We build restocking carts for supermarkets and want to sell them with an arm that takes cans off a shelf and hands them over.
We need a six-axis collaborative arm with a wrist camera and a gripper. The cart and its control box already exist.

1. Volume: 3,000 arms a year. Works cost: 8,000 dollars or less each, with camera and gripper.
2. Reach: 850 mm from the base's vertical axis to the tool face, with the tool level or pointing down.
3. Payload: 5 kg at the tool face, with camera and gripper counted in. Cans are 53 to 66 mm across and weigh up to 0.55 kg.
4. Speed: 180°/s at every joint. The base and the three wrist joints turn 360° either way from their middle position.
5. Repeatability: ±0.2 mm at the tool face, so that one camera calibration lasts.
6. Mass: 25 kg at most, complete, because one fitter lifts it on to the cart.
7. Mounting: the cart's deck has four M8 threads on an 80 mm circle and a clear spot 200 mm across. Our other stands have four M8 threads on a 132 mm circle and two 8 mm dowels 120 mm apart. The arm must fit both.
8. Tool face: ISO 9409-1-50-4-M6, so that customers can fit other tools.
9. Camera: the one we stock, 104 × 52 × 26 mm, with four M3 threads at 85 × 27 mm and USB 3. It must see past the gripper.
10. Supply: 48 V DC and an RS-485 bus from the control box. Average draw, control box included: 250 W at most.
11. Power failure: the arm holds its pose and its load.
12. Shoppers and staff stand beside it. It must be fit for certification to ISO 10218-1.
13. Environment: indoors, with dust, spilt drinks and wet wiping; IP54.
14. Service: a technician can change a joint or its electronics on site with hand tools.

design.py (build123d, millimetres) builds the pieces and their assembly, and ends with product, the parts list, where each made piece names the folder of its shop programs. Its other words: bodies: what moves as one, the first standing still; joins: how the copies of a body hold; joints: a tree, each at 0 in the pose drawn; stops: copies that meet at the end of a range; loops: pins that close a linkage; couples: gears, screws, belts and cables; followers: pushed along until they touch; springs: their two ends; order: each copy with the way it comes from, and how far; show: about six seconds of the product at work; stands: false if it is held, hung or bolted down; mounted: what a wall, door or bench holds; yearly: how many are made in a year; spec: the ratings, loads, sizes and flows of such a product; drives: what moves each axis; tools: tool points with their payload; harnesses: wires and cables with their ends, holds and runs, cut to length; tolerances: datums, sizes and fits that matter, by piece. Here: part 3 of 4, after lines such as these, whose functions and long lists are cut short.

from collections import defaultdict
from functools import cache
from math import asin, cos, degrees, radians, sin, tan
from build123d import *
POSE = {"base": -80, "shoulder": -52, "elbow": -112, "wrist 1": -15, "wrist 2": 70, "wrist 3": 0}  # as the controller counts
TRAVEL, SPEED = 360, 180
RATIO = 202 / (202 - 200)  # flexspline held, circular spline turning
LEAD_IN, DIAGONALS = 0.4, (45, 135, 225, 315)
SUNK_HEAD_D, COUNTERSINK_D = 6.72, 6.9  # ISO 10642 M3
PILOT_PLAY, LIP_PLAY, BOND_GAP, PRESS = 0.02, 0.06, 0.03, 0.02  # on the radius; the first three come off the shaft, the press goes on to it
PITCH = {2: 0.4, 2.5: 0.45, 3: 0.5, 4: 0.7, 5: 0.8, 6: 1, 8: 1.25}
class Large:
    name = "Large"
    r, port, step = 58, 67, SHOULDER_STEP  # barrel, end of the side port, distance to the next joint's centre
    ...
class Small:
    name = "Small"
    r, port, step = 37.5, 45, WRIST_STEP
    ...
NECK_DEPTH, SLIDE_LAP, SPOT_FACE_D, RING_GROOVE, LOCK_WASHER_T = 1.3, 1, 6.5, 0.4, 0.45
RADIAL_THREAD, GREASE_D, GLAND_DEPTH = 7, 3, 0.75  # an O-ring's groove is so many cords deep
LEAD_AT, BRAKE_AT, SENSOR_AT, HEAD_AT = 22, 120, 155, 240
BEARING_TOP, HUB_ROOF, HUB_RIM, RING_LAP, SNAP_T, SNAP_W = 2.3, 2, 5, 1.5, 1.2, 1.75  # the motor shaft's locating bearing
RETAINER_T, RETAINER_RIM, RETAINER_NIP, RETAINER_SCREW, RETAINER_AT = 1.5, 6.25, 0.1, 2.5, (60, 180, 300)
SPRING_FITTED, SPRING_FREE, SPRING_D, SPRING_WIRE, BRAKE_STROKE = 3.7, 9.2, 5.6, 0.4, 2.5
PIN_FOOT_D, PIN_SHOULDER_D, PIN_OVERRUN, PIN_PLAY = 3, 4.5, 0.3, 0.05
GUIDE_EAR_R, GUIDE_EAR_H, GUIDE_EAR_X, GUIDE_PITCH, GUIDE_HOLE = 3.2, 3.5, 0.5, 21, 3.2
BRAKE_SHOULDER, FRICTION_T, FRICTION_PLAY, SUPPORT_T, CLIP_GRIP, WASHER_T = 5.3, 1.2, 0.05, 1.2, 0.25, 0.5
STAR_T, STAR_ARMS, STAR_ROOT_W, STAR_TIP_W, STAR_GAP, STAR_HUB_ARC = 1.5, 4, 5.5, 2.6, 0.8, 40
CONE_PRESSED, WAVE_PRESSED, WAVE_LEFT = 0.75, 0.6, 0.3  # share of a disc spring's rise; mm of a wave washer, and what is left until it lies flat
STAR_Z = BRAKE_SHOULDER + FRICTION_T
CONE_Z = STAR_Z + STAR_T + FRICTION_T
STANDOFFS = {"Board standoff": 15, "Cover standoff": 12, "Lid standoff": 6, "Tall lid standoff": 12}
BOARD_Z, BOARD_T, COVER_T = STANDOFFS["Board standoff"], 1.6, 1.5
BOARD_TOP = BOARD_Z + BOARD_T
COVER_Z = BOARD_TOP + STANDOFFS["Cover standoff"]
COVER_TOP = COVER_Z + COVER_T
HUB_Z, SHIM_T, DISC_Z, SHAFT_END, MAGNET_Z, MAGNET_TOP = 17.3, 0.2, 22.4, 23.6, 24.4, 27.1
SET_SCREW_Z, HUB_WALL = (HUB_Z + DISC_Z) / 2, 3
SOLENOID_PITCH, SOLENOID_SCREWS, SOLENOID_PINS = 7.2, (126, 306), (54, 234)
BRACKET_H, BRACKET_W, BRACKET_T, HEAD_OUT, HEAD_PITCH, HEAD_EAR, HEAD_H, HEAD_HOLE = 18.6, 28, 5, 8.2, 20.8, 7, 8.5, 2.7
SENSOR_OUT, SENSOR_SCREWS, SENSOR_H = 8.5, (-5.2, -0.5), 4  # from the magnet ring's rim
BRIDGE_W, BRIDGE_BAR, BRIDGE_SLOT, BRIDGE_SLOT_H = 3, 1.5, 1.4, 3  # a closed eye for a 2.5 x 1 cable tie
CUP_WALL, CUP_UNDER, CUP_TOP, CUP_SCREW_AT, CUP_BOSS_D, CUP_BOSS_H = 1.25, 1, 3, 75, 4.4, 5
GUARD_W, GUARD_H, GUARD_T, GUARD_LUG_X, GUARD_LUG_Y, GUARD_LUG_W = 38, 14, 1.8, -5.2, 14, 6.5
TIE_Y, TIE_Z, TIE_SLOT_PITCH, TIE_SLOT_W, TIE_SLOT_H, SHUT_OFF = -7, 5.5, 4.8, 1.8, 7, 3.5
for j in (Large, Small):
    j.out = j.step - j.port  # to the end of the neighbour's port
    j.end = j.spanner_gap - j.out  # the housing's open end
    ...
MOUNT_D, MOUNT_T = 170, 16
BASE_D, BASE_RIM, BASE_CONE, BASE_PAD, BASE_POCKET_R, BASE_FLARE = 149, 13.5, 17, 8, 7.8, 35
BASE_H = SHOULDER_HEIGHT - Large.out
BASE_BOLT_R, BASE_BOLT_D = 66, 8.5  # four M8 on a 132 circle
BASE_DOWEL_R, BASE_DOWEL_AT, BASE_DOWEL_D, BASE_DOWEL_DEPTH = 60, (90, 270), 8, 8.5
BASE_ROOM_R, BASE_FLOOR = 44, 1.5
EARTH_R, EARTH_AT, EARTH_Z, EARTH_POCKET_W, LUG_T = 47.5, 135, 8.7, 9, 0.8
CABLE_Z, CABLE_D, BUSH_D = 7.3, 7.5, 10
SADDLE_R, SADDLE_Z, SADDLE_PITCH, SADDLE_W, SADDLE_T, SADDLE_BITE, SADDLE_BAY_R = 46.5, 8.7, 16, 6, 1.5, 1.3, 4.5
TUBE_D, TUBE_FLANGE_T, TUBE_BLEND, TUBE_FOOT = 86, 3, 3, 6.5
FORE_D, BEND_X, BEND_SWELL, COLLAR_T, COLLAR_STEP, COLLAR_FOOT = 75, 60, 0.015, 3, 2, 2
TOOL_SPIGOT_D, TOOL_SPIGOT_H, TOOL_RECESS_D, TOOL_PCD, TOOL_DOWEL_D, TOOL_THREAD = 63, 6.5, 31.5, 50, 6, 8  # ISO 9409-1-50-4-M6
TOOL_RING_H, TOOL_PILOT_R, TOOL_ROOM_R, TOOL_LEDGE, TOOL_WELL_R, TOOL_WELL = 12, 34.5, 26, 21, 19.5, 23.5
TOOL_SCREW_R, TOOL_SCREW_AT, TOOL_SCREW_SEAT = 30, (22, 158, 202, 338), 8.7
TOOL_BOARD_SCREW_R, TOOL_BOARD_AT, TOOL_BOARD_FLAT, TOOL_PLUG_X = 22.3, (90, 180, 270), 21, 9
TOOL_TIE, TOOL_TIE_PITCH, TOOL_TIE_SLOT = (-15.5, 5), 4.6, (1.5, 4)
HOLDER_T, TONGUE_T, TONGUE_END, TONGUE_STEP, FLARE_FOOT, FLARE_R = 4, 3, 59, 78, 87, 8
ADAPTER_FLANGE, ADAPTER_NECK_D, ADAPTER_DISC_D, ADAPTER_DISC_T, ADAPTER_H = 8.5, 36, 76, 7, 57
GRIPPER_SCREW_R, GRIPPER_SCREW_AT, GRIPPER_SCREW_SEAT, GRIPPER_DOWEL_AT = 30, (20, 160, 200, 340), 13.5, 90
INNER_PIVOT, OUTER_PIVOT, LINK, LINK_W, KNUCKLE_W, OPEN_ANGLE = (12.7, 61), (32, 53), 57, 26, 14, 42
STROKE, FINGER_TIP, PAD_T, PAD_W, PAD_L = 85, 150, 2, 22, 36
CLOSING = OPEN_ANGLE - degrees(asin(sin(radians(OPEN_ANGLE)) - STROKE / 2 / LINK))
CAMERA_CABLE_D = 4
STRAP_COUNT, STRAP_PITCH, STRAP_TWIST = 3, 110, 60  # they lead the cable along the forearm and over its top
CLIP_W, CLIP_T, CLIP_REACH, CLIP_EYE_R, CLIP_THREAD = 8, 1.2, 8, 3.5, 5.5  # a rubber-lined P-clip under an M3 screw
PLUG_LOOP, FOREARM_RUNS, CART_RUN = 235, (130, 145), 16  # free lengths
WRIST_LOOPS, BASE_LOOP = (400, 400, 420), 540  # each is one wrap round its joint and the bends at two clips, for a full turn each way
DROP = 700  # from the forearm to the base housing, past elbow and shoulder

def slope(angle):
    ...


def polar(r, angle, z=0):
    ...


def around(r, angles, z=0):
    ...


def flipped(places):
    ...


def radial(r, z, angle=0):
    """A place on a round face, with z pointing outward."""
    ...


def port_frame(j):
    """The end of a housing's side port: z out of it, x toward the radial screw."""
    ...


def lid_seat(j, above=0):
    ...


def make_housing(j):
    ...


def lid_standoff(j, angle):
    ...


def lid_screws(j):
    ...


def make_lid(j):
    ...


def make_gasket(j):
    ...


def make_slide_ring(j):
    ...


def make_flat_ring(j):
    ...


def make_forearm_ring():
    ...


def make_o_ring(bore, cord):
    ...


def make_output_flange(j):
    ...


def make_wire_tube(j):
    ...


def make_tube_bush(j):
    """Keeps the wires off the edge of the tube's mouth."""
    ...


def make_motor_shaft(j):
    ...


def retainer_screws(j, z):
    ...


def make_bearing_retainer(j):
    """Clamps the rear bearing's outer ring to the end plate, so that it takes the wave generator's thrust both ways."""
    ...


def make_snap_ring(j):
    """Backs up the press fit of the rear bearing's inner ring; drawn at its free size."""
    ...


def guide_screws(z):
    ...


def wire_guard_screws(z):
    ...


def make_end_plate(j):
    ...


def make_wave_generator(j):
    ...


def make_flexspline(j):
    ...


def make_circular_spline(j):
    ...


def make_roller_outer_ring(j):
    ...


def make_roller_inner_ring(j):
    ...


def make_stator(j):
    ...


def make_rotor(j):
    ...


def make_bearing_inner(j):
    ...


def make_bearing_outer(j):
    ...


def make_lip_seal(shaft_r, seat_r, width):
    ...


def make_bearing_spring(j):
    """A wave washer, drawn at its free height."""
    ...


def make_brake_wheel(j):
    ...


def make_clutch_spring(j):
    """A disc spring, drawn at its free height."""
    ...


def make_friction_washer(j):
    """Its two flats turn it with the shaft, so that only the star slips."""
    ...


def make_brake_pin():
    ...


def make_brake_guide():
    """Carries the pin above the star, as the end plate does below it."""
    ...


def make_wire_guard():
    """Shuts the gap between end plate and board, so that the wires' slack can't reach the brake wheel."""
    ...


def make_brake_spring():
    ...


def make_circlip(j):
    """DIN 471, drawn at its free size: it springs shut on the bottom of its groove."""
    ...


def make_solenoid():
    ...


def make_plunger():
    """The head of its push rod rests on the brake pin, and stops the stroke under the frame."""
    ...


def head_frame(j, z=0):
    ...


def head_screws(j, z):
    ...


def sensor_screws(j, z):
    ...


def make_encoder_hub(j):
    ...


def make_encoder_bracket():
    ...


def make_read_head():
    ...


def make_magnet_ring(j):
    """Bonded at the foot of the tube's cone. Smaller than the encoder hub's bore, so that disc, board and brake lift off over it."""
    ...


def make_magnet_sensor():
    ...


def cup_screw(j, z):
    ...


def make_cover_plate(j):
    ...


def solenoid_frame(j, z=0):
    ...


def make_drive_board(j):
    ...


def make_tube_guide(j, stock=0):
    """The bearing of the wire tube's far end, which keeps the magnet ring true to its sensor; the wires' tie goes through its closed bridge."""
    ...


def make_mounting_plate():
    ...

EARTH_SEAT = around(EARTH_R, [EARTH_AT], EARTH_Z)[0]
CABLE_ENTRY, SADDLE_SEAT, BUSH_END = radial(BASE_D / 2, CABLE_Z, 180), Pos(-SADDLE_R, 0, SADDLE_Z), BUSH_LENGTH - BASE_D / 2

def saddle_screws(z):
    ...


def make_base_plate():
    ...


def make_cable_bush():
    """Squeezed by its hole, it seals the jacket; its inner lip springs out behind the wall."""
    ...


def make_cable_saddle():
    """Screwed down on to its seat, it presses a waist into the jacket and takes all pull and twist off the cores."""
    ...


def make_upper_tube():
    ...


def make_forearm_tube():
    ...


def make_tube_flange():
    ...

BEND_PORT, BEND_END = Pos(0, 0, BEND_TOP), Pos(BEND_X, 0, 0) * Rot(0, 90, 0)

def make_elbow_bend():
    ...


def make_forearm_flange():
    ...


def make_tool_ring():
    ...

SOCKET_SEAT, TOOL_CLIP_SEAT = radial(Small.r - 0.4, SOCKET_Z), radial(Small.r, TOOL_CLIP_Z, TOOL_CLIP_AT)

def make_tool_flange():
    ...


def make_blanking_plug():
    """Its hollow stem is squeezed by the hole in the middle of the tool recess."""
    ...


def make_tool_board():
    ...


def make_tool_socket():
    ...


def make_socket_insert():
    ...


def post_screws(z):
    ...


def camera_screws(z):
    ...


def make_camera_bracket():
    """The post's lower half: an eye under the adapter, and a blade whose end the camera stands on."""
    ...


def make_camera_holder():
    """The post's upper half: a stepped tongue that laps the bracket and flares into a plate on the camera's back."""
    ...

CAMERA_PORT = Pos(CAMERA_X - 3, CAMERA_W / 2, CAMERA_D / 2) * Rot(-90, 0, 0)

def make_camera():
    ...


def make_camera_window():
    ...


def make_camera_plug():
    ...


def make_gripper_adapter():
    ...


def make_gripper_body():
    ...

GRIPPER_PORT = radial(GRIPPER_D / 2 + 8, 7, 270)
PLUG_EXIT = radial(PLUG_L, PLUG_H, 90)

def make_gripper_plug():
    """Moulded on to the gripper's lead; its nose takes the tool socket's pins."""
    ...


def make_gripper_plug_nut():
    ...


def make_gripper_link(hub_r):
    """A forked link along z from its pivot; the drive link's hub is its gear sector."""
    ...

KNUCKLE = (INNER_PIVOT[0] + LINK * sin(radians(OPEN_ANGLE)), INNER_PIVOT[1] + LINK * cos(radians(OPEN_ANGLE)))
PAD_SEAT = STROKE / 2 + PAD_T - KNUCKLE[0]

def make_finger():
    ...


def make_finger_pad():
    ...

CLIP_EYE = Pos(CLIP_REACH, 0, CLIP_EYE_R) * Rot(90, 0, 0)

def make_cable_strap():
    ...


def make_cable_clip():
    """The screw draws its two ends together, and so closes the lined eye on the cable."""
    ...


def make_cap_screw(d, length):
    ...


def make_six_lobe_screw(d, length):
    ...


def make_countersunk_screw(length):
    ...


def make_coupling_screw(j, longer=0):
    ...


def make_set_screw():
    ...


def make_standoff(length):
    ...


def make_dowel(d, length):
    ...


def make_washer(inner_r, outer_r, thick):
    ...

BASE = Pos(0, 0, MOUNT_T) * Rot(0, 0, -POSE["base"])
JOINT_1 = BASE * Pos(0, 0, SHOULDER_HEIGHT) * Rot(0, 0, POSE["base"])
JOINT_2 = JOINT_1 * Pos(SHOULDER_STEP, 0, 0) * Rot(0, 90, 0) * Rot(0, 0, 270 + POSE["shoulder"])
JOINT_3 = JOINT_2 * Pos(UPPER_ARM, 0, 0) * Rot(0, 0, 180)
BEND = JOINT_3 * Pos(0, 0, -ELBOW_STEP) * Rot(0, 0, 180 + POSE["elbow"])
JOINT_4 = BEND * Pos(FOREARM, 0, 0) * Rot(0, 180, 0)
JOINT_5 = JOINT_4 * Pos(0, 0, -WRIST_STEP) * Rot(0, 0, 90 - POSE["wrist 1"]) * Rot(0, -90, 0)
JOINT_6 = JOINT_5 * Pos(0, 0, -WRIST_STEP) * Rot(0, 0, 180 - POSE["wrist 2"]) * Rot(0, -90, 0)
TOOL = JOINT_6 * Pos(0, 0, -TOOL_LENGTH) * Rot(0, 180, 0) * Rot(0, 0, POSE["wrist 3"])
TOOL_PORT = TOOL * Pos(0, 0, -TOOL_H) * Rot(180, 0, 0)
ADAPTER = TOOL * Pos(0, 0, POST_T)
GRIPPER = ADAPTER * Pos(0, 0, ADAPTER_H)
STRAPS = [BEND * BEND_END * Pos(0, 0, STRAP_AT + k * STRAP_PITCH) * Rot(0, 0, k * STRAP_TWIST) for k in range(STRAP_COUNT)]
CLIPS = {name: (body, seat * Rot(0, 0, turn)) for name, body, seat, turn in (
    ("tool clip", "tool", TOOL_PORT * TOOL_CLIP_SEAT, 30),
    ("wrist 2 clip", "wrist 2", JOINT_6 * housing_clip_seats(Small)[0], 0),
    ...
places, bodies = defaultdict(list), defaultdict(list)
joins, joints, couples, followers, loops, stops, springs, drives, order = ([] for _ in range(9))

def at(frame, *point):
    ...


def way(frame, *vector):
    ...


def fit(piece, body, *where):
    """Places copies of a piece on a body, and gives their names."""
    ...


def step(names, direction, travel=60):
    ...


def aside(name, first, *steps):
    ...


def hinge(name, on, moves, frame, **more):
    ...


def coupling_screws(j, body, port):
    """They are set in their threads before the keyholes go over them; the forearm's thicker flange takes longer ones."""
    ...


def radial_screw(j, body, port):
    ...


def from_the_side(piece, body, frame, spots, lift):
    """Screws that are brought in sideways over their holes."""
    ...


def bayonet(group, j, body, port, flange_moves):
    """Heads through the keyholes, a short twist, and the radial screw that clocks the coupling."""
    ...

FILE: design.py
def build_joint(axis, j, frame, port, case, output, *last_steps):
    """One joint module: case is the body of its housing, output that of its flange, port the socket that the flange sits in."""
    rotor, brake, catch, clutch = axis + " rotor", axis + " brake", axis + " brake pin", axis + " clutch"
    out, top, up, down = port * Pos(0, 0, j.out), frame * Pos(0, 0, j.top), way(frame), way(frame, 0, 0, -1)
    pin_frame, solenoid_seat, guard = top * solenoid_frame(j), top * solenoid_frame(j, BOARD_TOP), top * Pos(j.flat_x, 0)

    def own(piece, body, *where):
        return fit(f"{j.name} {piece}", body, *where)

    def level(base, *heights):
        return [base * Pos(0, 0, z) for z in heights]

    def each(base, spots):
        return [base * spot for spot in spots]

    housing, stator, seal = own("housing", case, frame), own("stator", case, frame), own("shaft seal", case, *level(frame, j.seal))
    outer, inner = own("bearing outer ring", case, *level(frame, j.front, j.rear)), own("bearing inner ring", rotor, *level(frame, j.front, j.rear))
    shaft, magnets, cam = own("motor shaft", rotor, frame), own("rotor", rotor, frame), own("wave generator", rotor, frame)
    tube_seal, bush = own("tube seal", rotor, *level(frame, j.ring_face + 1)), own("tube bush", output, out)
    hat = own("flexspline", case, frame)
    gear = hat + own("roller outer ring", case, frame) + own("roller inner ring", output, out) + own("circular spline", output, out)
    flange, tube, magnet = own("output flange", output, out), own("wire tube", output, out), own("magnet ring", output, *level(out, j.top + MAGNET_Z))
    star, washers = own("brake wheel", clutch, *level(top, STAR_Z)), own("friction washer", rotor, *level(top, BRAKE_SHOULDER, STAR_Z + STAR_T))
    cones = own("clutch spring", rotor, *level(top, *[CONE_Z - CONE_PRESSED * j.cone_rise / 2 + k * j.cone_t for k in range(j.cones)]))
    clip, spring, pin = own("circlip", rotor, *level(top, j.clip_z)), fit("Brake spring", case, pin_frame), fit("Brake pin", catch, pin_frame)
    solenoid, plunger = fit("Brake solenoid", case, solenoid_seat), fit("Solenoid plunger", brake, solenoid_seat)
    board, hub, disc = own("drive board", case, *level(top, BOARD_Z)), own("encoder hub", rotor, top), own("encoder disc", rotor, *level(top, DISC_Z))
    end_plate, snap_ring = own("end plate", case, frame), own("snap ring", rotor, *level(top, BEARING_TOP))
    flat_ring, set_screw = own("flat ring", case, frame), top * radial(j.hub_seat_r + HUB_WALL - PILOT_PLAY, SET_SCREW_Z, SENSOR_AT)
    joins.extend([*a, *b, kind] for a, b, kind in (
        (stator, housing, "glue"), (seal, housing, "press"), (flat_ring, housing, "press"), (magnets, shaft, "glue"), (inner[:1], shaft, "press"), (inner[1:], shaft, "press"),
        (cam, shaft, "press"), (tube_seal, cam, "press"), (bush, tube, "glue"), (disc, hub, "glue"), (tube, flange, "press"), (magnet, tube, "glue"),
        (clip, shaft, "clamp"), (snap_ring, shaft, "clamp"), (solenoid, board, "solder")))

    # The rear bearing is clamped in the end plate first. Both bearings are pressed on to the shaft by their inner rings, and the whole goes into the housing on a mandrel.
    # Gear, output and set screws take thread lock. The shaft's far end rests on the press table while the cam and the circlip go on.
    sunk = (GLAND_DEPTH - 0.5) * j.cord
    shield = aside(axis + " end plate", end_plate, step(outer[1:] + inner[1:], down, 20), step(own("bearing retainer", case, *level(frame, j.rear - RETAINER_T)), down, 20),
                   step(fit("Retainer screw", case, *each(frame, flipped(retainer_screws(j, j.rear - RETAINER_T)))), down, 20))
    module = aside(
        axis + " joint", housing,
        step(seal, up, 120), step(stator, up, 100), step(own("bearing spring", case, *level(frame, j.front_floor)), up, 120),
        step(aside(rotor, shaft, step(magnets, up), step(outer[:1] + inner[:1], down), step(shield, up), step(snap_ring, up)), up, 140),
        step(own("plate screw", case, *each(top, around(j.post_r, j.ribs))), up),
        step(own("flexspline O-ring", case, *level(frame, j.shoulder - sunk)), down), step(gear + cam, down),
        step(own("gear screw", case, *each(frame, flipped(around(j.gear_screw_r, j.gear_at, j.shoulder - j.gear_length)))), down),
        step(tube_seal, down), step(aside(axis + " output", flange, step(tube, up, 20), step(bush, down, 10), step(own("output O-ring", output, *level(out, j.ring_face - sunk)), up, 130)), down, 130),
        step(own("output screw", output, *each(out, flipped(around(j.ring_screw_r, j.gear_at, j.flange_face + j.sunk)))), down),
        step(washers[:1], up), step(star, up), step(washers[1:], up), *[step([cone], up) for cone in cones],
        step(own("support ring", rotor, *level(top, j.support_z)), up), step(clip, up),
        step(spring, up), step(pin, up), step(fit("Brake guide", case, pin_frame), up), step(fit("Brake guide screw", case, *each(pin_frame, guide_screws(GUIDE_EAR_H))), up),
        step(fit("Wire guard", case, guard), up), step(fit("Wire guard screw", case, *each(guard, wire_guard_screws(GUARD_T))), up),
        step(fit("Board standoff", case, *each(top, around(j.post_r, j.posts))), up),
        step(aside(axis + " board", board, step(solenoid + plunger, up, 20),
                   step(fit("Solenoid screw", case, *each(pin_frame, flipped(around(SOLENOID_PITCH, SOLENOID_SCREWS, BOARD_Z)))), down, 20)), up),
        step(fit("Cover standoff", case, *each(top, around(j.post_r, j.posts, BOARD_TOP))), up),
        step(own("encoder shim", rotor, *level(top, HUB_Z - SHIM_T)), up),
        step(aside(axis + " disc", hub, step(disc, up, 10), step(fit("Hub set screw", rotor, set_screw), way(set_screw), 30)), up),
        step(fit("Encoder bracket", case, top * head_frame(j)), up),
        {"put": fit("Read head", case, top * head_frame(j, BRACKET_H)), "path": [way(top * head_frame(j), 4, 0, 0), way(top, 0, 0, 50)]},
        step(fit("Read head screw", case, *each(top, head_screws(j, BRACKET_H + HEAD_EAR))), up), step(magnet, up),
        step(aside(axis + " cover", own("cover plate", case, *level(top, COVER_Z)), step(own("tube guide", case, *level(top, COVER_Z)), up, 10),
                   step(fit("Tube guide screw", case, *each(top, flipped(cup_screw(j, COVER_Z)))), down, 10),
                   step(fit("Magnet sensor", case, *each(top, around(j.sensor_r, [SENSOR_AT], COVER_Z))), down, 10),
                   step(fit("Sensor screw", case, *each(top, sensor_screws(j, COVER_TOP))), up, 10)), up),
        step([name for a in j.posts for name in fit(lid_standoff(j, a), case, *each(top, around(j.post_r, [a], COVER_TOP)))], up),
        step(flat_ring, down, 30), step(own("slide ring", case, frame), down, 30),  # both are parked further up until the coupling is tight
        *last_steps)

    rides = axis in ("base", "shoulder")  # these two stand on their flanges, and their housings turn
    turning = frame if j is Large else frame * Rot(180, 0, 0)
    # The range is the bare joint's; the elbow folds only about 160 degrees each way before the wrist meets the shoulder.
    hinge(axis, *((output, case) if rides else (case, output)), turning, range=[-TRAVEL - POSE[axis], TRAVEL - POSE[axis]])
    hinge(rotor, case, rotor, turning)
    couples.append({"follows": rotor, "drive": axis, "ratio": -RATIO if rides else RATIO, "between": cam + (hat if rides else gear[-1:]), "unit": True})
    drives.append({"joint": axis, "by": stator + magnets, "rated": j.rated, "peak": j.peak, "speed": SPEED, "brake": True})
    hinge(clutch, rotor, clutch, top, holds_by=washers[1:] + star)  # the star slips before the gear is overloaded
    # The brake is drawn released, as it stands under power; without power the spring lifts the pin's collar between the star's arms.
    joints.extend({"name": body, "type": "slide", "on": case, "moves": body, "at": at(place), "axis": up, "range": [low, BRAKE_STROKE]} for body, place, low in ((brake, solenoid_seat, 0), (catch, pin_frame, -PIN_OVERRUN)))
    followers.append({"joint": catch, "between": pin + plunger, "toward": 1})
    stops.extend({"joint": brake, "at": end, "between": plunger + solenoid} for end in (0, BRAKE_STROKE))
    stops.append({"joint": catch, "at": -PIN_OVERRUN, "between": pin + end_plate})
    springs.append({"copy": spring[0], "from": [case, at(pin_frame)], "to": [catch, at(pin_frame, 0, 0, SPRING_FITTED)]})
    drives.append({"joint": brake, "by": solenoid + plunger, "rated": 3, "peak": 5, "speed": 150})  # hot and cold at the open end, where the spring asks 1.2 N; closed, it holds 4 N against 2.2 N
    return module


def close_lid(axis, j, frame, case):
    lid, gasket = fit(f"{j.name} lid", case, frame), fit(f"{j.name} gasket", case, frame * lid_seat(j).location)
    joins.append([*gasket, *lid, "glue"])
    order.extend([step(aside(axis + " lid", lid, step(gasket, way(frame, 0, 0, -1))), way(frame)), step(fit("Lid screw", case, *[frame * p for p in lid_screws(j)]), way(frame), 25)])


def build_finger(name, frame):
    """A parallelogram: the pad stays parallel to the tool's axis as it closes."""
    pivots, knuckle = [frame * Pos(0, *p) * Rot(-OPEN_ANGLE, 0, 0) for p in (INNER_PIVOT, OUTER_PIVOT)], frame * Pos(0, *KNUCKLE)
    links = fit("Gripper drive link", name, pivots[0]) + fit("Gripper outer link", name + " outer link", pivots[1]) + fit("Gripper finger", name + " finger", knuckle)
    pad = fit("Finger pad", name + " finger", knuckle * Pos(0, PAD_SEAT, FINGER_TIP - KNUCKLE[1] - PAD_L / 2 - 1) * Rot(90, 0, 0))
    joins.append([*pad, links[2], "glue"])
    hinge(name, "tool", name, pivots[0] * Rot(0, 90, 0), range=[0, round(CLOSING - 0.1, 1)])
    hinge(name + " outer link", "tool", name + " outer link", pivots[1] * Rot(0, 90, 0))
    hinge(name + " finger", name, name + " finger", knuckle * Rot(0, 90, 0))
    loops.append({"between": [name + " finger", name + " outer link"], "at": at(pivots[1], 0, 0, LINK), "axis": way(frame, 1, 0, 0)})
    return links, step(pad, way(frame, 0, -1, 0), 20)


SKY = [0, 0, 1]
BASE_PORT, ELBOW_PORT = BASE * Pos(0, 0, BASE_H), BEND * BEND_PORT
MODULES = [("base", Large, JOINT_1, "shoulder"), ("shoulder", Large, JOINT_2, "upper arm"), ("elbow", Large, JOINT_3, "upper arm"),
           ("wrist 1", Small, JOINT_4, "forearm"), ("wrist 2", Small, JOINT_5, "wrist 1"), ("wrist 3", Small, JOINT_6, "wrist 2")]
PORT_1, PORT_2, PORT_3, PORT_4, PORT_5, PORT_6 = (frame * port_frame(j) for _, j, frame, _ in MODULES)
BUSH, SADDLE = BASE * CABLE_ENTRY, BASE * SADDLE_SEAT

# Base and shoulder
mount = fit("Mounting plate", "base", BASE * Pos(0, 0, -MOUNT_T))
dowels = fit("Base dowel", "base", *[BASE * p for p in around(BASE_DOWEL_R, BASE_DOWEL_AT, -10)])
joins += [[dowel, *mount, "press"] for dowel in dowels] + [["Cable bush-1", "Base plate-1", "press"]]
order += [{"put": mount}, step(dowels, SKY), step(fit("Base plate", "base", BASE), SKY), step(fit("Cable bush", "base", BUSH), way(BUSH), 30),
          step(fit("Cable saddle", "base", SADDLE), SKY), step(fit("Saddle screw", "base", *[SADDLE * p for p in saddle_screws(SADDLE_T)]), SKY),
          step(fit("Earth screw", "base", BASE * EARTH_SEAT * Pos(0, 0, LUG_T)), SKY),
          step(fit("Base washer", "base", *[BASE * p for p in around(BASE_BOLT_R, DIAGONALS, BASE_PAD)]), SKY),
          step(fit("Base bolt", "base", *[BASE * p for p in around(BASE_BOLT_R, DIAGONALS, BASE_PAD + 1.6)]), SKY), coupling_screws(Large, "base", BASE_PORT)]
order += bayonet(build_joint("base", Large, JOINT_1, BASE_PORT, "shoulder", "base", coupling_screws(Large, "shoulder", PORT_1)), Large, "base", BASE_PORT, True)
order += bayonet(build_joint("shoulder", Large, JOINT_2, PORT_1, "upper arm", "shoulder"), Large, "shoulder", PORT_1, True)


# Upper arm. The end pieces of each tube are pinned by their coupling holes to the two heads of a jig, which holds the joint axes parallel.
# The tube is warmed to 120 C, goes over the epoxy, and stays in the jig, against the shoulders, until it has shrunk tight and the bond has cured.
# At 5 MPa a bond carries 1080 Nm in the upper arm and 800 Nm in the forearm.
upper_tube = fit("Upper tube", "upper arm", PORT_2 * Pos(0, 0, TUBE_FOOT))
upper = aside("upper tube", upper_tube, *[step(fit("Tube flange", "upper arm", port), way(port, 0, 0, -1), 40) for port in (PORT_2, PORT_3)])
for group, port in ((upper, PORT_2), (build_joint("elbow", Large, JOINT_3, ELBOW_PORT, "upper arm", "forearm"), PORT_3)):
    order += [step(group, way(PORT_2), 30), *from_the_side("Tube screw", "upper arm", port, around(Large.coupling_r, Large.coupling, TUBE_FLANGE_T), 20), *radial_screw(Large, "upper arm", port)]

# Forearm and wrist
along = way(BEND, 1, 0, 0)
forearm = aside("forearm", fit("Forearm tube", "forearm", BEND * BEND_END), step(fit("Elbow bend", "forearm", BEND), way(BEND, -1, 0, 0), 40),
                step(fit("Forearm flange", "forearm", PORT_4), along, 40), step(fit("Forearm ring", "forearm", PORT_4), along, 30), coupling_screws(Large, "forearm", ELBOW_PORT))
joins += [[tube, end, "glue"] for tube, ends in (("Upper tube-1", ("Tube flange-1", "Tube flange-2")), ("Forearm tube-1", ("Elbow bend-1", "Forearm flange-1"))) for end in ends]
joins += [["Forearm ring-1", "Forearm flange-1", "press"]]
order += bayonet(forearm, Large, "forearm", ELBOW_PORT, False)
for (axis, _, frame, case), own_port, port, output in zip(MODULES[3:], (PORT_4, PORT_5, PORT_6), (PORT_5, PORT_6, TOOL_PORT), ("wrist 1", "wrist 2", "tool")):
    order += bayonet(build_joint(axis, Small, frame, port, case, output, coupling_screws(Small, case, own_port)), Small, case, own_port, False)

# Tool flange. Its seam and the couplings' pilots are closed with flange sealant.
inward, outward = way(TOOL_PORT), way(TOOL)
tool = aside("tool flange", fit("Tool flange", "tool", TOOL_PORT), step(fit("Blanking plug", "tool", TOOL * Pos(0, 0, -TOOL_SPIGOT_H)), outward, 20),
             step(fit("Tool board", "tool", TOOL_PORT * Pos(0, 0, -TOOL_LEDGE)), inward),
             step(fit("Tool board screw", "tool", *[TOOL_PORT * p for p in around(TOOL_BOARD_SCREW_R, TOOL_BOARD_AT, BOARD_T - TOOL_LEDGE)]), inward),
             step(fit("Tool socket", "tool", TOOL_PORT * SOCKET_SEAT) + fit("Tool socket insert", "tool", TOOL_PORT * SOCKET_SEAT), way(TOOL_PORT * SOCKET_SEAT), 20),
             step(fit("Tool ring", "tool", TOOL_PORT), inward),
             step(fit("Tool ring screw", "tool", *[TOOL_PORT * p for p in around(TOOL_SCREW_R, TOOL_SCREW_AT, -TOOL_SCREW_SEAT)]), inward), coupling_screws(Small, "tool", TOOL_PORT))
order += bayonet(tool, Small, "tool", TOOL_PORT, False)
for module in MODULES:
    close_lid(*module)

# Camera and gripper
(left, left_pad), (right, right_pad) = build_finger("grip", GRIPPER), build_finger("counter grip", GRIPPER * Rot(0, 0, 180))
behind, flush = way(TOOL, 0, 0, -1), (COUNTERSINK_D - SUNK_HEAD_D) / 2
camera = aside("camera", fit("Camera", "tool", TOOL) + fit("Camera window", "tool", TOOL), step(fit("Camera holder", "tool", TOOL), behind, 20),
               step(fit("Camera screw", "tool", *[TOOL * p for p in flipped(camera_screws(flush - HOLDER_T))]), behind, 20), step(fit("Camera bracket", "tool", TOOL), way(TOOL, -1, 0, 0), 40),
               step(fit("Camera screw", "tool", *[TOOL * p for p in flipped(post_screws(flush - TONGUE_T))]), behind, 20))
adapter = aside("adapter", fit("Gripper adapter", "tool", ADAPTER), step(fit("Tool dowel", "tool", TOOL * Pos(TOOL_PCD / 2, 0, -5)), inward, 20), step(camera, inward))
order += [step(adapter, outward)]
order += [step(fit("Adapter screw", "tool", *[ADAPTER * p for p in around(TOOL_PCD / 2, DIAGONALS, ADAPTER_FLANGE)]), outward, 80)]
order += [step(fit("Gripper body", "tool", GRIPPER) + left + right, outward), left_pad, right_pad]
order += [step(fit("Gripper screw", "tool", *[GRIPPER * p for p in around(GRIPPER_SCREW_R, GRIPPER_SCREW_AT, GRIPPER_SCREW_SEAT)]), outward)]
socket = TOOL_PORT * SOCKET_SEAT
order += [step(fit("Gripper plug", "tool", socket) + fit("Gripper plug nut", "tool", socket), way(socket), 20)]
order += [step(fit("Camera plug", "tool", TOOL * CAMERA_PORT), way(TOOL * CAMERA_PORT), 20), *[{"put": fit("Cable strap", "forearm", strap), "in_place": "tied"} for strap in STRAPS]]
joins += [["Blanking plug-1", "Tool flange-1", "press"], ["Tool socket insert-1", "Tool socket-1", "press"], ["Tool dowel-1", "Gripper adapter-1", "press"]]
joins += [[f"Cable strap-{k + 1}", "Forearm tube-1", "tie"] for k in range(STRAP_COUNT)]
for body, seat in CLIPS.values():
    order += [step(fit("Cable clip", body, seat), way(seat), 15), step(fit("Clip screw", body, seat * Pos(0, 0, CLIP_T)), way(seat), 15)]
joins += [["Camera plug-1", "Camera-1", "press"]]  # pushed in by hand and held by its own two locking screws
couples.append({"follows": "counter grip", "drive": "grip", "ratio": 1, "between": [right[0], left[0]], "unit": True})
drives.append({"joint": "grip", "by": ["Gripper body-1", left[0]], "rated": 8, "peak": 20, "speed": 80})

# ---------------------------------------------------------------- wiring
# Supply   48 V from the controller's safety board, which takes up braking energy; its 8 A slow fuse passes 4 A in a usual cycle and 12.5 A for seconds. No mains enters the arm.
#          The thinner wires beyond the elbow leave that board by J9, behind a 5 A fuse; the tool board has a 1 A fuse of its own.
#          Step-down converters on each drive board make 12 V, 0.2 A for the gate drivers and 3.3 V, 0.08 A for controller, bus and encoders; the tool board makes 24 V, 0.6 A.
#          The gripper takes that and its signals from the tool socket. The camera takes 5 V, 0.7 A from the computer's USB port, by a 4 m active cable outside the arm, whose re-drivers take another 0.05 A.
# Motors   a three-phase bridge of 100 V transistors on each board, plug J3: 12.8 A (15 A peak) on an MR30 in a large joint, 2.1 A (4.2 A peak) on a JST VH in a small one.
#          Above 56 V a bridge shorts its windings and feeds nothing back; a suppressor takes what is left, below the 80 V of the capacitors.
# Brakes   each solenoid stands on its board (J8); Q7 gives it 48 V, 1 A for 30 ms to pull in, one joint after the other, then chops that to a seventh to hold.
# Sensors  the motor's read head on J6, the output's magnet sensor on J7; phase currents, bus voltage and the bridge's temperature are measured on the board.
# Bus      RS-485, black and white, on J4 and J5 from board to board; it ends in 120 ohms on the tool board. Each set is laid up as a star quad of fine-stranded wire,
#          power on one diagonal and bus on the other, and parts into two twisted pairs at its ties. The base cable's screen earths the arm.
# Stop     the stop button and the fan belong to the controller. It slows the arm and then cuts the 48 V: the bridges go dead and all six brake pins spring in.
# Fitting  a set is first tied and plugged at its port side, with the port open. Its bare contacts go up the next wire tube as the coupling is brought together,
#          and get their housings under the lid. The second tie is closed with the joint at the middle of its range.
harnesses = []
WRIST_WIRE, BUS_WIRE, LEAD_WIRE, BUNDLE_R = "AWG22 PTFE flex", "AWG26 PTFE flex", "AWG30 PTFE", 1.7
TOOL_CORES = {"AI2": "white", "AI3": "brown", "DI1": "green", "DI0": "yellow", "+24V": "grey", "DO1": "pink", "DO0": "blue", "GND": "red"}  # the tool socket, from pin 1
COIL_SWEEP, TOOL_COIL_SWEEP = 450, 225  # how far the wires wind round the axis in a side port and in the tool flange


def pointing(frame, word, point=(0, 0, 0), direction=(0, 0, 1)):
    return {"at": at(frame, *point), word: way(frame, *direction)}


def board_end(number, reference):
    j = MODULES[number - 1][1]
    spade = {"by": "spade 4.8"} if j is Large and reference in ("J1", "J2") else {}
    return {"board": f"{j.name} drive board-{(number - 1) % 3 + 1}", "ref": reference, **spade}


def twisted(*via):
    return {"via": list(via), "cover": "twisted"}


def centre_side(number, key, coupled, plug="J1"):
    """Both pairs come up the wire tube, are tied through the tube guide's bridge once the coupling is closed, and arch over to the board's rim."""
    _, j, frame, _ = MODULES[number - 1]
    top, (power, bus), late = frame * Pos(0, 0, j.top), j.centre_tails, {"after": coupled}
    threaded = late | {"fitted_in_place": True}
    return {"ends": {key + " power": board_end(number, plug) | threaded, key + " bus": board_end(number, "J5") | threaded},
            "holds": {key: {"tie": f"{j.name} tube guide-{(number - 1) % 3 + 1}", **pointing(top, "along", (BUNDLE_R - j.wire_way_r, 0, COVER_Z + CUP_TOP + BRIDGE_SLOT_H / 2)), **late}},
            "runs": [twisted(key, length, at(top, j.plugs[socket][0] / 2, j.plugs[socket][1] / 2, height), f"{key} {pair}")
                     for pair, socket, length, height in (("power", plug, power + j.plugs[plug][0] - j.plugs["J1"][0], j.arch), ("bus", "J5", bus, COVER_TOP + 9))],
            "pins": [f"{key} {pin}" for pin in ("power.1", "power.2", "bus.1", "bus.2")], "way": [at(frame), at(frame, 0, 0, j.flange_face + 2)]}


def spiral(frame, radii, heights, start, sweep=COIL_SWEEP):
    """Points of a coil about a frame's z, every eighth of a turn; radii and heights are those of its two ends."""
    shares = [a / abs(sweep) for a in range(0, abs(sweep) + 1, 45)]
    return [at(frame, *polar(radii[0] + (radii[1] - radii[0]) * t, start + sweep * t, heights[0] + (heights[1] - heights[0]) * t)) for t in shares]


def port_side(number, key, coiled=False, **late):
    """Both pairs go over the board's flat edge and are tied to the wire guard below it, so that no twist reaches their plugs.
    Where the next joint's flange shuts the port, they wind in to its wire tube in a spiral, which shares the twist."""
    _, j, frame, _ = MODULES[number - 1]
    top, (power, bus), x, mouth = frame * Pos(0, 0, j.top), j.port_tails, j.flat_x + 3, j.port - j.lip - 2
    (power_x, power_y), (bus_x, bus_y) = j.plugs["J2"], j.plugs["J4"]
    return {"ends": {key + " power": board_end(number, "J2") | late, key + " bus": board_end(number, "J4") | late},
            "holds": {key: {"tie": f"Wire guard-{number}", **pointing(top, "along", (j.flat_x + BUNDLE_R + 0.1, TIE_Y, TIE_Z)), **late}},
            "runs": [twisted(key, power, at(top, x, power_y, j.arch - 6), at(top, (x + power_x) / 2, power_y, j.arch - 2), key + " power"),
                     twisted(key, bus, at(top, bus_x + 5, bus_y + 2, COVER_Z), key + " bus")],
            "pins": [f"{key} {pin}" for pin in ("power.1", "power.2", "bus.1", "bus.2")], "way": [*spiral(frame * Plane.YZ.location, j.coil_r, j.coil_x, 180) * coiled, at(frame, mouth, 0, 0)]}


def wire_set(name, after, size, amps, first, length, second, *through):
    """Power and bus from one board to the next."""
    cores = (("+48V", size + " red", amps), ("GND", size + " black", amps), ("BUS_A", BUS_WIRE + " white", 0.05), ("BUS_B", BUS_WIRE + " black", 0.05))
    harnesses.append({"name": name, "after": after, "ends": first["ends"] | second["ends"], "holds": first["holds"] | second["holds"],
                      "runs": [*first["runs"], twisted("from", length, *first["way"], *through, *second["way"][::-1], "to"), *second["runs"]],
                      "wires": [[net, start, end, wire, current] for (net, wire, current), start, end in zip(cores, first["pins"], second["pins"])]})
    return harnesses[-1]


def single_end(key, end):
    return {"ends": {key: end}, "holds": {}, "runs": [], "pins": [f"{key}.{pin}" for pin in (1, 2, 3, 4)], "way": []}


def tool_side(key):
    """The wires wind out from the axis in a spiral, and are tied flat on the tool board ahead of its plug."""
    board, (x, y) = TOOL_PORT * Pos(0, 0, BOARD_T - TOOL_LEDGE), TOOL_TIE
    return single_end("plug", {"board": "Tool board-1", "ref": "J1"}) | {
        "holds": {key: {"tie": "Tool board-1", **pointing(board, "along", (x, y, BUNDLE_R), (0, 1, 0))}}, "runs": [twisted(key, 15, "plug")],
        "way": [at(board, x + 2, 14, 4), *spiral(board, (19, 12), (8, 5), 90, -TOOL_COIL_SWEEP)]}


def leads(name, after, unit, mouth, pitch, plug, run, size, amps, cores):
    """The wires that a bought unit comes with; they leave along the z of mouth, side by side along its y."""
    harnesses.append({"name": name, "after": after, "ends": {"unit": {"on": unit, "by": "lead", **pointing(mouth, "out"), "row": way(mouth, 0, 1, 0), "pitch": pitch}, "plug": plug},
                      "runs": [["unit", *run, "plug"]], "wires": [[net, f"unit.{k}", f"plug.{k}", f"{size} {colour}", amps] for k, (net, colour) in enumerate(cores.items(), 1)]})


for number, (axis, j, frame, _) in enumerate(MODULES, 1):
    top, done, x, coil = frame * Pos(0, 0, j.top), f"@{axis} cover", j.flat_x + 3, j.stack[1] + j.end_turns / 2
    y, stator = j.stator_r * slope(LEAD_AT), f"{j.name} stator-{(number - 1) % 3 + 1}"
    leads(axis + " motor leads", stator, stator, frame * radial(j.stator_r - 3, coil, LEAD_AT), 1.9, board_end(number, "J3") | {"after": done},
          [j.motor_lead, at(frame, *polar(j.stator_r + 3, LEAD_AT, coil)), at(top, x, y, 0), at(top, x, y, j.arch - 12), at(top, x - 5, j.plugs["J3"][1] - 2, j.arch - 7)],
          j.motor_wire, j.motor_amps, {"U": "yellow", "V": "green", "W": "blue"})
    leads(axis + " read head leads", done, f"Read head-{number}", top * head_frame(j, BRACKET_H + HEAD_H) * Pos(1.5, 2, 0), 0.8, board_end(number, "J6"),
          [j.head_lead, at(top * head_frame(j), 1.5, 11, COVER_TOP + 5)], LEAD_WIRE, 0.03, {"+3V3": "red", "GND": "black", "ENC_A": "yellow", "ENC_B": "white", "ENC_I": "blue"})
    leads(axis + " magnet sensor leads", done, f"Magnet sensor-{number}", top * radial(j.sensor_r + 2, COVER_Z - SENSOR_H / 2, SENSOR_AT), 0.8, board_end(number, "J7"),
          [j.sensor_lead], LEAD_WIRE, 0.03, {"+3V3": "red", "GND": "black", "SCK": "yellow", "MISO": "white", "CS": "blue"})
leads("tool socket leads", "Tool socket-1", "Tool socket-1", TOOL_PORT * SOCKET_SEAT * Pos(0, 0, -8) * Rot(0, 180, 0), 0.9, {"board": "Tool board-1", "ref": "J2", "fitted_in_place": True}, [16], "AWG28 PTFE", 0.6, TOOL_CORES)

base_cable = wire_set("base cable", "Earth screw-1", Large.power_wire, 8, single_end("from", {"by": "strip", **pointing(BASE, "along", (4 - BASE_ROOM_R, 0, CABLE_Z), (1, 0, 0))}), 310,
                      centre_side(1, "to", "Radial screw-1"), *[at(BASE, *polar(30 - a / 24, 180 + a, CABLE_Z - 2)) for a in range(45, 450, 45)])  # one full turn takes up the twist
base_cable["ends"]["earth"] = {"on": "Earth screw-1", "by": "ring M3", **pointing(BASE * EARTH_SEAT, "out", direction=(-1, 0, 0)), "row": SKY}
base_cable["wires"] += [["PE", "from.5", "earth.1", "AWG20 PTFE green-yellow"]]
base_cable["ends"]["controller"] = {"by": "open", "at": [-78, 110, CABLE_D / 2], "out": [-0.28, -0.96, 0]}
base_cable["holds"]["bush"] = {"by": "Cable bush-1", **pointing(BUSH, "along", (0, 0, -4))}
base_cable["holds"]["saddle"] = {"by": "Cable saddle-1", **pointing(BASE, "along", (-SADDLE_R, 0, CABLE_Z), (1, 0, 0))}
base_cable["runs"] += [["from", 45, at(BASE, -26, 2, CABLE_Z + 3), at(BASE, -17, 10, CABLE_Z + 4), "earth"], ["bush", 24, "saddle", 5.7, "from"],
                       ["bush", 325, [-26, -108, 23], [-58, -116, 22], [-86, -90, 21], [-94, -50, 19], [-94, 10, 14], "controller"]]
base_cable["cables"] = [{"kind": "2x1.5+2x0.25 screened twisted pair grey robot cable", "d": CABLE_D, "from": "controller", "to": "from",
                         "cores": [["+48V", "1", "1", "red 1.5 mm2", 8], ["GND", "2", "2", "black 1.5 mm2", 8], ["BUS_A", "3", "3", "white 0.25 mm2", 0.05], ["BUS_B", "4", "4", "black 0.25 mm2", 0.05],
                                   ["PE", "5", "5", "green-yellow 0.5 mm2"]]}]
wire_set("shoulder wires", "Radial screw-1", Large.power_wire, 7, port_side(1, "from", True), Large.coiled_run, centre_side(2, "to", "Radial screw-2"))
wire_set("upper arm wires", "Radial screw-2", Large.power_wire, 5, port_side(2, "from"), 375, port_side(3, "to", after="Radial screw-4"))
forearm_wires = wire_set("forearm wires", "@wrist 1 cover", Small.power_wire, 4, centre_side(3, "from", "Radial screw-6", "J9"), 545, port_side(4, "to"), at(BEND, 12, 0, 12), at(BEND, BEND_X, 0, 0))
wire_set("wrist 1 wires", "@wrist 2 cover", WRIST_WIRE, 3, centre_side(4, "from", "Radial screw-7"), Small.coiled_run, port_side(5, "to", True))
wire_set("wrist 2 wires", "@wrist 3 cover", WRIST_WIRE, 2, centre_side(5, "from", "Radial screw-8"), Small.coiled_run, port_side(6, "to", True))
tool_wires = wire_set("tool wires", "Tool socket-1", WRIST_WIRE, 0.4, centre_side(6, "from", "Radial screw-9"), 200, tool_side("to"))
forearm_wires["wires"][0][0], tool_wires["wires"][0][0] = "+48V_OUT>+48V", "+48V>+48V_IN"  # the nets beyond the two fuses

# The camera is wired outside the arm, in screwed clips on both sides of each short loop. It runs along the forearm, and drops to the base housing on the side away from the upper arm.
wrist_3_loop = [WRIST_LOOPS[2], [155, 215, 580], [165, 250, 530], [205, 255, 500], [240, 220, 525], [230, 190, 565], [190, 160, 600]]

wrist_2_loop = [WRIST_LOOPS[1], [140, 45, 615], [130, -10, 625], [100, -40, 645], [55, -20, 665], [45, 25, 655], [65, 65, 615]]
wrist_1_loop = [WRIST_LOOPS[0], [85, 85, 495], [100, 95, 450], [130, 65, 410], [140, 15, 435], [115, 10, 490], [85, 20, 530]]
drop = [DROP, [-15, -220, 380], [-5, -285, 325], [-10, -305, 230], [-30, -245, 150], [-55, -150, 115], [-70, -65, 95]]
base_loop = [BASE_LOOP, [-5, 95, 110], [35, 140, 145], [10, 190, 190], [-50, 160, 170], [-65, 100, 115], [-75, 55, 65]]
cart_hole = CLIPS["base clip"][1] * CLIP_EYE * Pos(0, 0, CART_RUN)  # where it goes down into the cart
harnesses.append({"name": "camera cable", "after": f"Cable strap-{STRAP_COUNT}",
                  "ends": {"camera": {"on": "Camera-1", "drawn": "Camera plug-1", "by": "USB-C", **pointing(TOOL * CAMERA_PORT, "out", (0, 0, 34))},
                           "cart": {"by": "open", **pointing(cart_hole, "out", direction=(0, 0, -1))}},
                  "holds": {name: {"by": f"Cable clip-{k}", "after": f"Clip screw-{k}", **pointing(seat * CLIP_EYE, "along")} for k, (name, (_, seat)) in enumerate(CLIPS.items(), 1)},
                  "runs": [["camera", PLUG_LOOP, [265, 155, 735], [250, 140, 680], [195, 145, 660], "tool clip", *wrist_3_loop, "wrist 2 clip", *wrist_2_loop, "wrist 1 clip", *wrist_1_loop, "front clip",
                            FOREARM_RUNS[0], "middle clip", FOREARM_RUNS[1], "elbow clip", *drop, "shoulder clip", *base_loop, "base clip", CART_RUN, "cart"]],
                  "cables": [{"kind": "black active USB 3 robot cable", "d": CAMERA_CABLE_D, "from": "cart", "to": "camera", "amps": 0.75}]})
harnesses.append({"name": "gripper lead",
                  "ends": {"gripper": {"on": "Gripper body-1", "by": "lead", **pointing(GRIPPER * GRIPPER_PORT, "out")},
                           "plug": {"on": "Tool socket-1", "drawn": "Gripper plug-1", "by": "M8 8", **pointing(socket * PLUG_EXIT, "out")}},
                  "runs": [["plug", 150, at(TOOL, 42, -46, -10), at(TOOL, 12, -68, 35), "gripper"]],
                  "cables": [{"kind": "8x0.14 grey sensor cable", "d": 4.9, "from": "plug", "to": "gripper",
                              "cores": [[net, str(pin), str(pin), colour, 0.6 if net in ("+24V", "GND") else 0.02] for pin, (net, colour) in enumerate(TOOL_CORES.items(), 1)]}]})

if __name__ == "__main__":
    def copies(name, piece):
        return [place * piece for place in places[name]]

    assembly = Compound(children=[
        *copies("Large housing", make_housing(Large)),  # Large housing
        *copies("Large lid", make_lid(Large)),  # Large lid
        *copies("Large gasket", make_gasket(Large)),  # Large gasket
        *copies("Large slide ring", make_slide_ring(Large)),  # Large slide ring
        *copies("Large flat ring", make_flat_ring(Large)),  # Large flat ring
        *copies("Large output flange", make_output_flange(Large)),  # Large output flange
        *copies("Large wire tube", make_wire_tube(Large)),  # Large wire tube
        *copies("Large tube bush", make_tube_bush(Large)),  # Large tube bush
        *copies("Large tube guide", make_tube_guide(Large)),  # Large tube guide
        *copies("Large motor shaft", make_motor_shaft(Large)),  # Large motor shaft
        *copies("Large end plate", make_end_plate(Large)),  # Large end plate
        *copies("Large bearing retainer", make_bearing_retainer(Large)),  # Large bearing retainer
        *copies("Large snap ring", make_snap_ring(Large)),  # Large snap ring
        *copies("Large brake wheel", make_brake_wheel(Large)),  # Large brake wheel
        *copies("Large encoder hub", make_encoder_hub(Large)),  # Large encoder hub
        *copies("Large cover plate", make_cover_plate(Large)),  # Large cover plate
        *copies("Large drive board", make_drive_board(Large)),  # Large drive board
        *copies("Large wave generator", make_wave_generator(Large)),  # Large wave generator
        *copies("Large flexspline", make_flexspline(Large)),  # Large flexspline
        *copies("Large circular spline", make_circular_spline(Large)),  # Large circular spline
        *copies("Large roller outer ring", make_roller_outer_ring(Large)),  # Large roller outer ring
        *copies("Large roller inner ring", make_roller_inner_ring(Large)),  # Large roller inner ring
        *copies("Large stator", make_stator(Large)),  # Large stator
        *copies("Large rotor", make_rotor(Large)),  # Large rotor
        *copies("Large bearing outer ring", make_bearing_outer(Large)),  # Large bearing outer ring
        *copies("Large bearing inner ring", make_bearing_inner(Large)),  # Large bearing inner ring
        *copies("Large shaft seal", make_lip_seal(Large.track_r, Large.seal_r, Large.seal_w)),  # Large shaft seal
        *copies("Large tube seal", make_lip_seal(Large.tube_r, Large.tube_seal_r, 3)),  # Large tube seal
        *copies("Large flexspline O-ring", make_o_ring(Large.hat_seal, Large.cord)),  # Large flexspline O-ring
        *copies("Large output O-ring", make_o_ring(Large.ring_seal, Large.cord)),  # Large output O-ring
        *copies("Large bearing spring", make_bearing_spring(Large)),  # Large bearing spring
        *copies("Large clutch spring", make_clutch_spring(Large)),  # Large clutch spring
        *copies("Large friction washer", make_friction_washer(Large)),  # Large friction washer
        *copies("Large support ring", make_washer(Large.brake_seat_r + 0.05, Large.brake_seat_r + 3, SUPPORT_T)),  # Large support ring
        *copies("Large circlip", make_circlip(Large)),  # Large circlip
        *copies("Large encoder shim", make_washer(Large.hub_seat_r + 0.05, Large.hub_seat_r + HUB_WALL, SHIM_T)),  # Large encoder shim
        *copies("Large encoder disc", make_washer(Large.hub_seat_r + 1.5, Large.disc_r, 0.3)),  # Large encoder disc
        *copies("Large magnet ring", make_magnet_ring(Large)),  # Large magnet ring
        *copies("Large gear screw", make_cap_screw(Large.screw, Large.gear_screw_length)),  # Large gear screw
        *copies("Large output screw", make_cap_screw(Large.screw, Large.ring_screw_length)),  # Large output screw
        *copies("Large plate screw", make_six_lobe_screw(Large.screw, Large.plate_screw_length)),  # Large plate screw
        *copies("Large coupling screw", make_coupling_screw(Large)),  # Large coupling screw
        *copies("Small housing", make_housing(Small)),  # Small housing
        *copies("Small lid", make_lid(Small)),  # Small lid
        *copies("Small gasket", make_gasket(Small)),  # Small gasket
        *copies("Small slide ring", make_slide_ring(Small)),  # Small slide ring
        *copies("Small flat ring", make_flat_ring(Small)),  # Small flat ring
        *copies("Small output flange", make_output_flange(Small)),  # Small output flange
        *copies("Small wire tube", make_wire_tube(Small)),  # Small wire tube
        *copies("Small tube bush", make_tube_bush(Small)),  # Small tube bush
        *copies("Small tube guide", make_tube_guide(Small)),  # Small tube guide
        *copies("Small motor shaft", make_motor_shaft(Small)),  # Small motor shaft
        *copies("Small end plate", make_end_plate(Small)),  # Small end plate
        *copies("Small bearing retainer", make_bearing_retainer(Small)),  # Small bearing retainer
        *copies("Small snap ring", make_snap_ring(Small)),  # Small snap ring
        *copies("Small brake wheel", make_brake_wheel(Small)),  # Small brake wheel
        *copies("Small encoder hub", make_encoder_hub(Small)),  # Small encoder hub
        *copies("Small cover plate", make_cover_plate(Small)),  # Small cover plate
        *copies("Small drive board", make_drive_board(Small)),  # Small drive board
        *copies("Small wave generator", make_wave_generator(Small)),  # Small wave generator
        *copies("Small flexspline", make_flexspline(Small)),  # Small flexspline
        *copies("Small circular spline", make_circular_spline(Small)),  # Small circular spline
        *copies("Small roller outer ring", make_roller_outer_ring(Small)),  # Small roller outer ring
        *copies("Small roller inner ring", make_roller_inner_ring(Small)),  # Small roller inner ring
        *copies("Small stator", make_stator(Small)),  # Small stator
        *copies("Small rotor", make_rotor(Small)),  # Small rotor
        *copies("Small bearing outer ring", make_bearing_outer(Small)),  # Small bearing outer ring
        *copies("Small bearing inner ring", make_bearing_inner(Small)),  # Small bearing inner ring
        *copies("Small shaft seal", make_lip_seal(Small.track_r, Small.seal_r, Small.seal_w)),  # Small shaft seal
        *copies("Small tube seal", make_lip_seal(Small.tube_r, Small.tube_seal_r, 3)),  # Small tube seal
        *copies("Small flexspline O-ring", make_o_ring(Small.hat_seal, Small.cord)),  # Small flexspline O-ring
        *copies("Small output O-ring", make_o_ring(Small.ring_seal, Small.cord)),  # Small output O-ring
        *copies("Small bearing spring", make_bearing_spring(Small)),  # Small bearing spring
        *copies("Small clutch spring", make_clutch_spring(Small)),  # Small clutch spring
        *copies("Small friction washer", make_friction_washer(Small)),  # Small friction washer
        *copies("Small support ring", make_washer(Small.brake_seat_r + 0.05, Small.brake_seat_r + 3, SUPPORT_T)),  # Small support ring
        *copies("Small circlip", make_circlip(Small)),  # Small circlip
        *copies("Small encoder shim", make_washer(Small.hub_seat_r + 0.05, Small.hub_seat_r + HUB_WALL, SHIM_T)),  # Small encoder shim
        *copies("Small encoder disc", make_washer(Small.hub_seat_r + 1.5, Small.disc_r, 0.3)),  # Small encoder disc
        *copies("Small magnet ring", make_magnet_ring(Small)),  # Small magnet ring
        *copies("Small gear screw", make_cap_screw(Small.screw, Small.gear_screw_length)),  # Small gear screw
        *copies("Small output screw", make_cap_screw(Small.screw, Small.ring_screw_length)),  # Small output screw
        *copies("Small plate screw", make_six_lobe_screw(Small.screw, Small.plate_screw_length)),  # Small plate screw
        *copies("Small coupling screw", make_coupling_screw(Small)),  # Small coupling screw
        *copies("Brake pin", make_brake_pin()),  # Brake pin
        *copies("Brake guide", make_brake_guide()),  # Brake guide
        *copies("Wire guard", make_wire_guard()),  # Wire guard
        *copies("Brake spring", make_brake_spring()),  # Brake spring
        *copies("Encoder bracket", make_encoder_bracket()),  # Encoder bracket
        *copies("Mounting plate", make_mounting_plate()),  # Mounting plate
        *copies("Base plate", make_base_plate()),  # Base plate
        *copies("Upper tube", make_upper_tube()),  # Upper tube
        *copies("Tube flange", make_tube_flange()),  # Tube flange
        *copies("Elbow bend", make_elbow_bend()),  # Elbow bend
        *copies("Forearm tube", make_forearm_tube()),  # Forearm tube
        *copies("Forearm flange", make_forearm_flange()),  # Forearm flange
        *copies("Forearm ring", make_forearm_ring()),  # Forearm ring
        *copies("Tool ring", make_tool_ring()),  # Tool ring
        *copies("Tool flange", make_tool_flange()),  # Tool flange
        *copies("Tool board", make_tool_board()),  # Tool board
        *copies("Camera bracket", make_camera_bracket()),  # Camera bracket
        *copies("Camera holder", make_camera_holder()),  # Camera holder
        *copies("Gripper adapter", make_gripper_adapter()),  # Gripper adapter
        *copies("Finger pad", make_finger_pad()),  # Finger pad
        *copies("Read head", make_read_head()),  # Read head
        *copies("Magnet sensor", make_magnet_sensor()),  # Magnet sensor
        *copies("Cable bush", make_cable_bush()),  # Cable bush
        *copies("Cable saddle", make_cable_saddle()),  # Cable saddle
        *copies("Tool socket", make_tool_socket()),  # Tool socket
        *copies("Tool socket insert", make_socket_insert()),  # Tool socket insert
        *copies("Blanking plug", make_blanking_plug()),  # Blanking plug
        *copies("Camera", make_camera()),  # Camera
        *copies("Camera window", make_camera_window()),  # Camera window
        *copies("Camera plug", make_camera_plug()),  # Camera plug
        *copies("Gripper body", make_gripper_body()),  # Gripper body
        *copies("Gripper plug", make_gripper_plug()),  # Gripper plug
        *copies("Gripper plug nut", make_gripper_plug_nut()),  # Gripper plug nut
        *copies("Cable strap", make_cable_strap()),  # Cable strap
        *copies("Cable clip", make_cable_clip()),  # Cable clip
        *copies("Brake solenoid", make_solenoid()),  # Brake solenoid
        *copies("Solenoid plunger", make_plunger()),  # Solenoid plunger
        *copies("Board standoff", make_standoff(STANDOFFS["Board standoff"])),  # Board standoff
        *copies("Cover standoff", make_standoff(STANDOFFS["Cover standoff"])),  # Cover standoff
        *copies("Lid standoff", make_standoff(STANDOFFS["Lid standoff"])),  # Lid standoff
        *copies("Tall lid standoff", make_standoff(STANDOFFS["Tall lid standoff"])),  # Tall lid standoff
        *copies("Gripper drive link", make_gripper_link(INNER_PIVOT[0] - 0.4)),  # Gripper drive link
        *copies("Gripper outer link", make_gripper_link(5.5)),  # Gripper outer link
        *copies("Gripper finger", make_finger()),  # Gripper finger
        *copies("Radial screw", make_six_lobe_screw(3, 8)),  # Radial screw
        *copies("Radial washer", make_washer(1.6, 2.75, LOCK_WASHER_T)),  # Radial washer
        *copies("Forearm screw", make_coupling_screw(Small, COLLAR_FOOT)),  # Forearm screw
        *copies("Brake guide screw", make_cap_screw(3, 8)),  # Brake guide screw
        *copies("Tube guide screw", make_six_lobe_screw(2, 6)),  # Tube guide screw
        *copies("Earth screw", make_cap_screw(3, 6)),  # Earth screw
        *copies("Saddle screw", make_cap_screw(3, 6)),  # Saddle screw
        *copies("Retainer screw", make_six_lobe_screw(RETAINER_SCREW, 6)),  # Retainer screw
        *copies("Wire guard screw", make_six_lobe_screw(3, 6)),  # Wire guard screw
        *copies("Clip screw", make_cap_screw(3, 6)),  # Clip screw
        *copies("Lid screw", make_six_lobe_screw(3, 6)),  # Lid screw
        *copies("Tube screw", make_six_lobe_screw(4, 16)),  # Tube screw
        *copies("Solenoid screw", make_cap_screw(2, 5)),  # Solenoid screw
        *copies("Sensor screw", make_cap_screw(2, 5)),  # Sensor screw
        *copies("Read head screw", make_cap_screw(2.5, 30)),  # Read head screw
        *copies("Hub set screw", make_set_screw()),  # Hub set screw
        *copies("Tool board screw", make_cap_screw(2.5, 6)),  # Tool board screw
        *copies("Tool ring screw", make_cap_screw(3, 8)),  # Tool ring screw
        *copies("Camera screw", make_countersunk_screw(8)),  # Camera screw
        *copies("Adapter screw", make_cap_screw(6, 20)),  # Adapter screw
        *copies("Gripper screw", make_cap_screw(5, 20)),  # Gripper screw
        *copies("Base bolt", make_cap_screw(8, 25)),  # Base bolt
        *copies("Base washer", make_washer(4.2, 7.5, 1.6)),  # Base washer
        *copies("Base dowel", make_dowel(BASE_DOWEL_D, 16)),  # Base dowel
        *copies("Tool dowel", make_dowel(TOOL_DOWEL_D, 16)),  # Tool dowel
    ])


def made(folder, material, finish, **more):
    return {"folder": folder, "material": material, "finish": finish, **more}


def bought(name, material, finish, grams, **more):
    return {"bought": name, "material": material, "finish": finish, "grams": grams, **more}


def thread(male, d, frame, length, pitch=None):
    return {"male": male, "d": d, "pitch": pitch or PITCH[d], "from": at(frame), "to": at(frame, 0, 0, -length)}


def screw(name, d, length, grams, pitch=None):
    return bought(name, "stainless steel 304", "stainless steel", grams, threads=[thread(True, d, Location(), length, pitch)])


def dowel_position(face, pilot_r, pilot_z, dowel_z):
    """The pilot is probed on the mill, and the dowel hole is reamed true to it."""
    return {"general": "ISO 2768-mK", "datums": [list(face), [0, pilot_r, pilot_z]], "features": [{"at": [TOOL_PCD / 2, 0, dowel_z], "position": 0.025}]}


ALLOY, BRIGHT, GREY, BLUE, PALE = "aluminium 6061-T6", "aluminium", "#7c7b7e paint", "#a9cadf plastic", "#cfcdcb paint"
GRIPPER_UNIT = "two-finger servo gripper with motor and worm gearbox, 85 mm stroke, 24 V 0.6 A, digital inputs, width and force as analogue outputs"
PLUG_UNIT = "M8 8-pin angled female plug with coupling nut, 24 V 1.5 A"
CAMERA_UNIT = "colour and depth camera, USB 3, 5 V 3.5 W"
SOLENOID_UNIT = "open-frame push solenoid 12x16x11, conical pole, 2.5 mm stroke, 48 ohm, 48 V pull-in pulse, 1 W holding"
SOCKET_UNIT = "M8 8-pin panel plug with leads, 24 V 1.5 A"
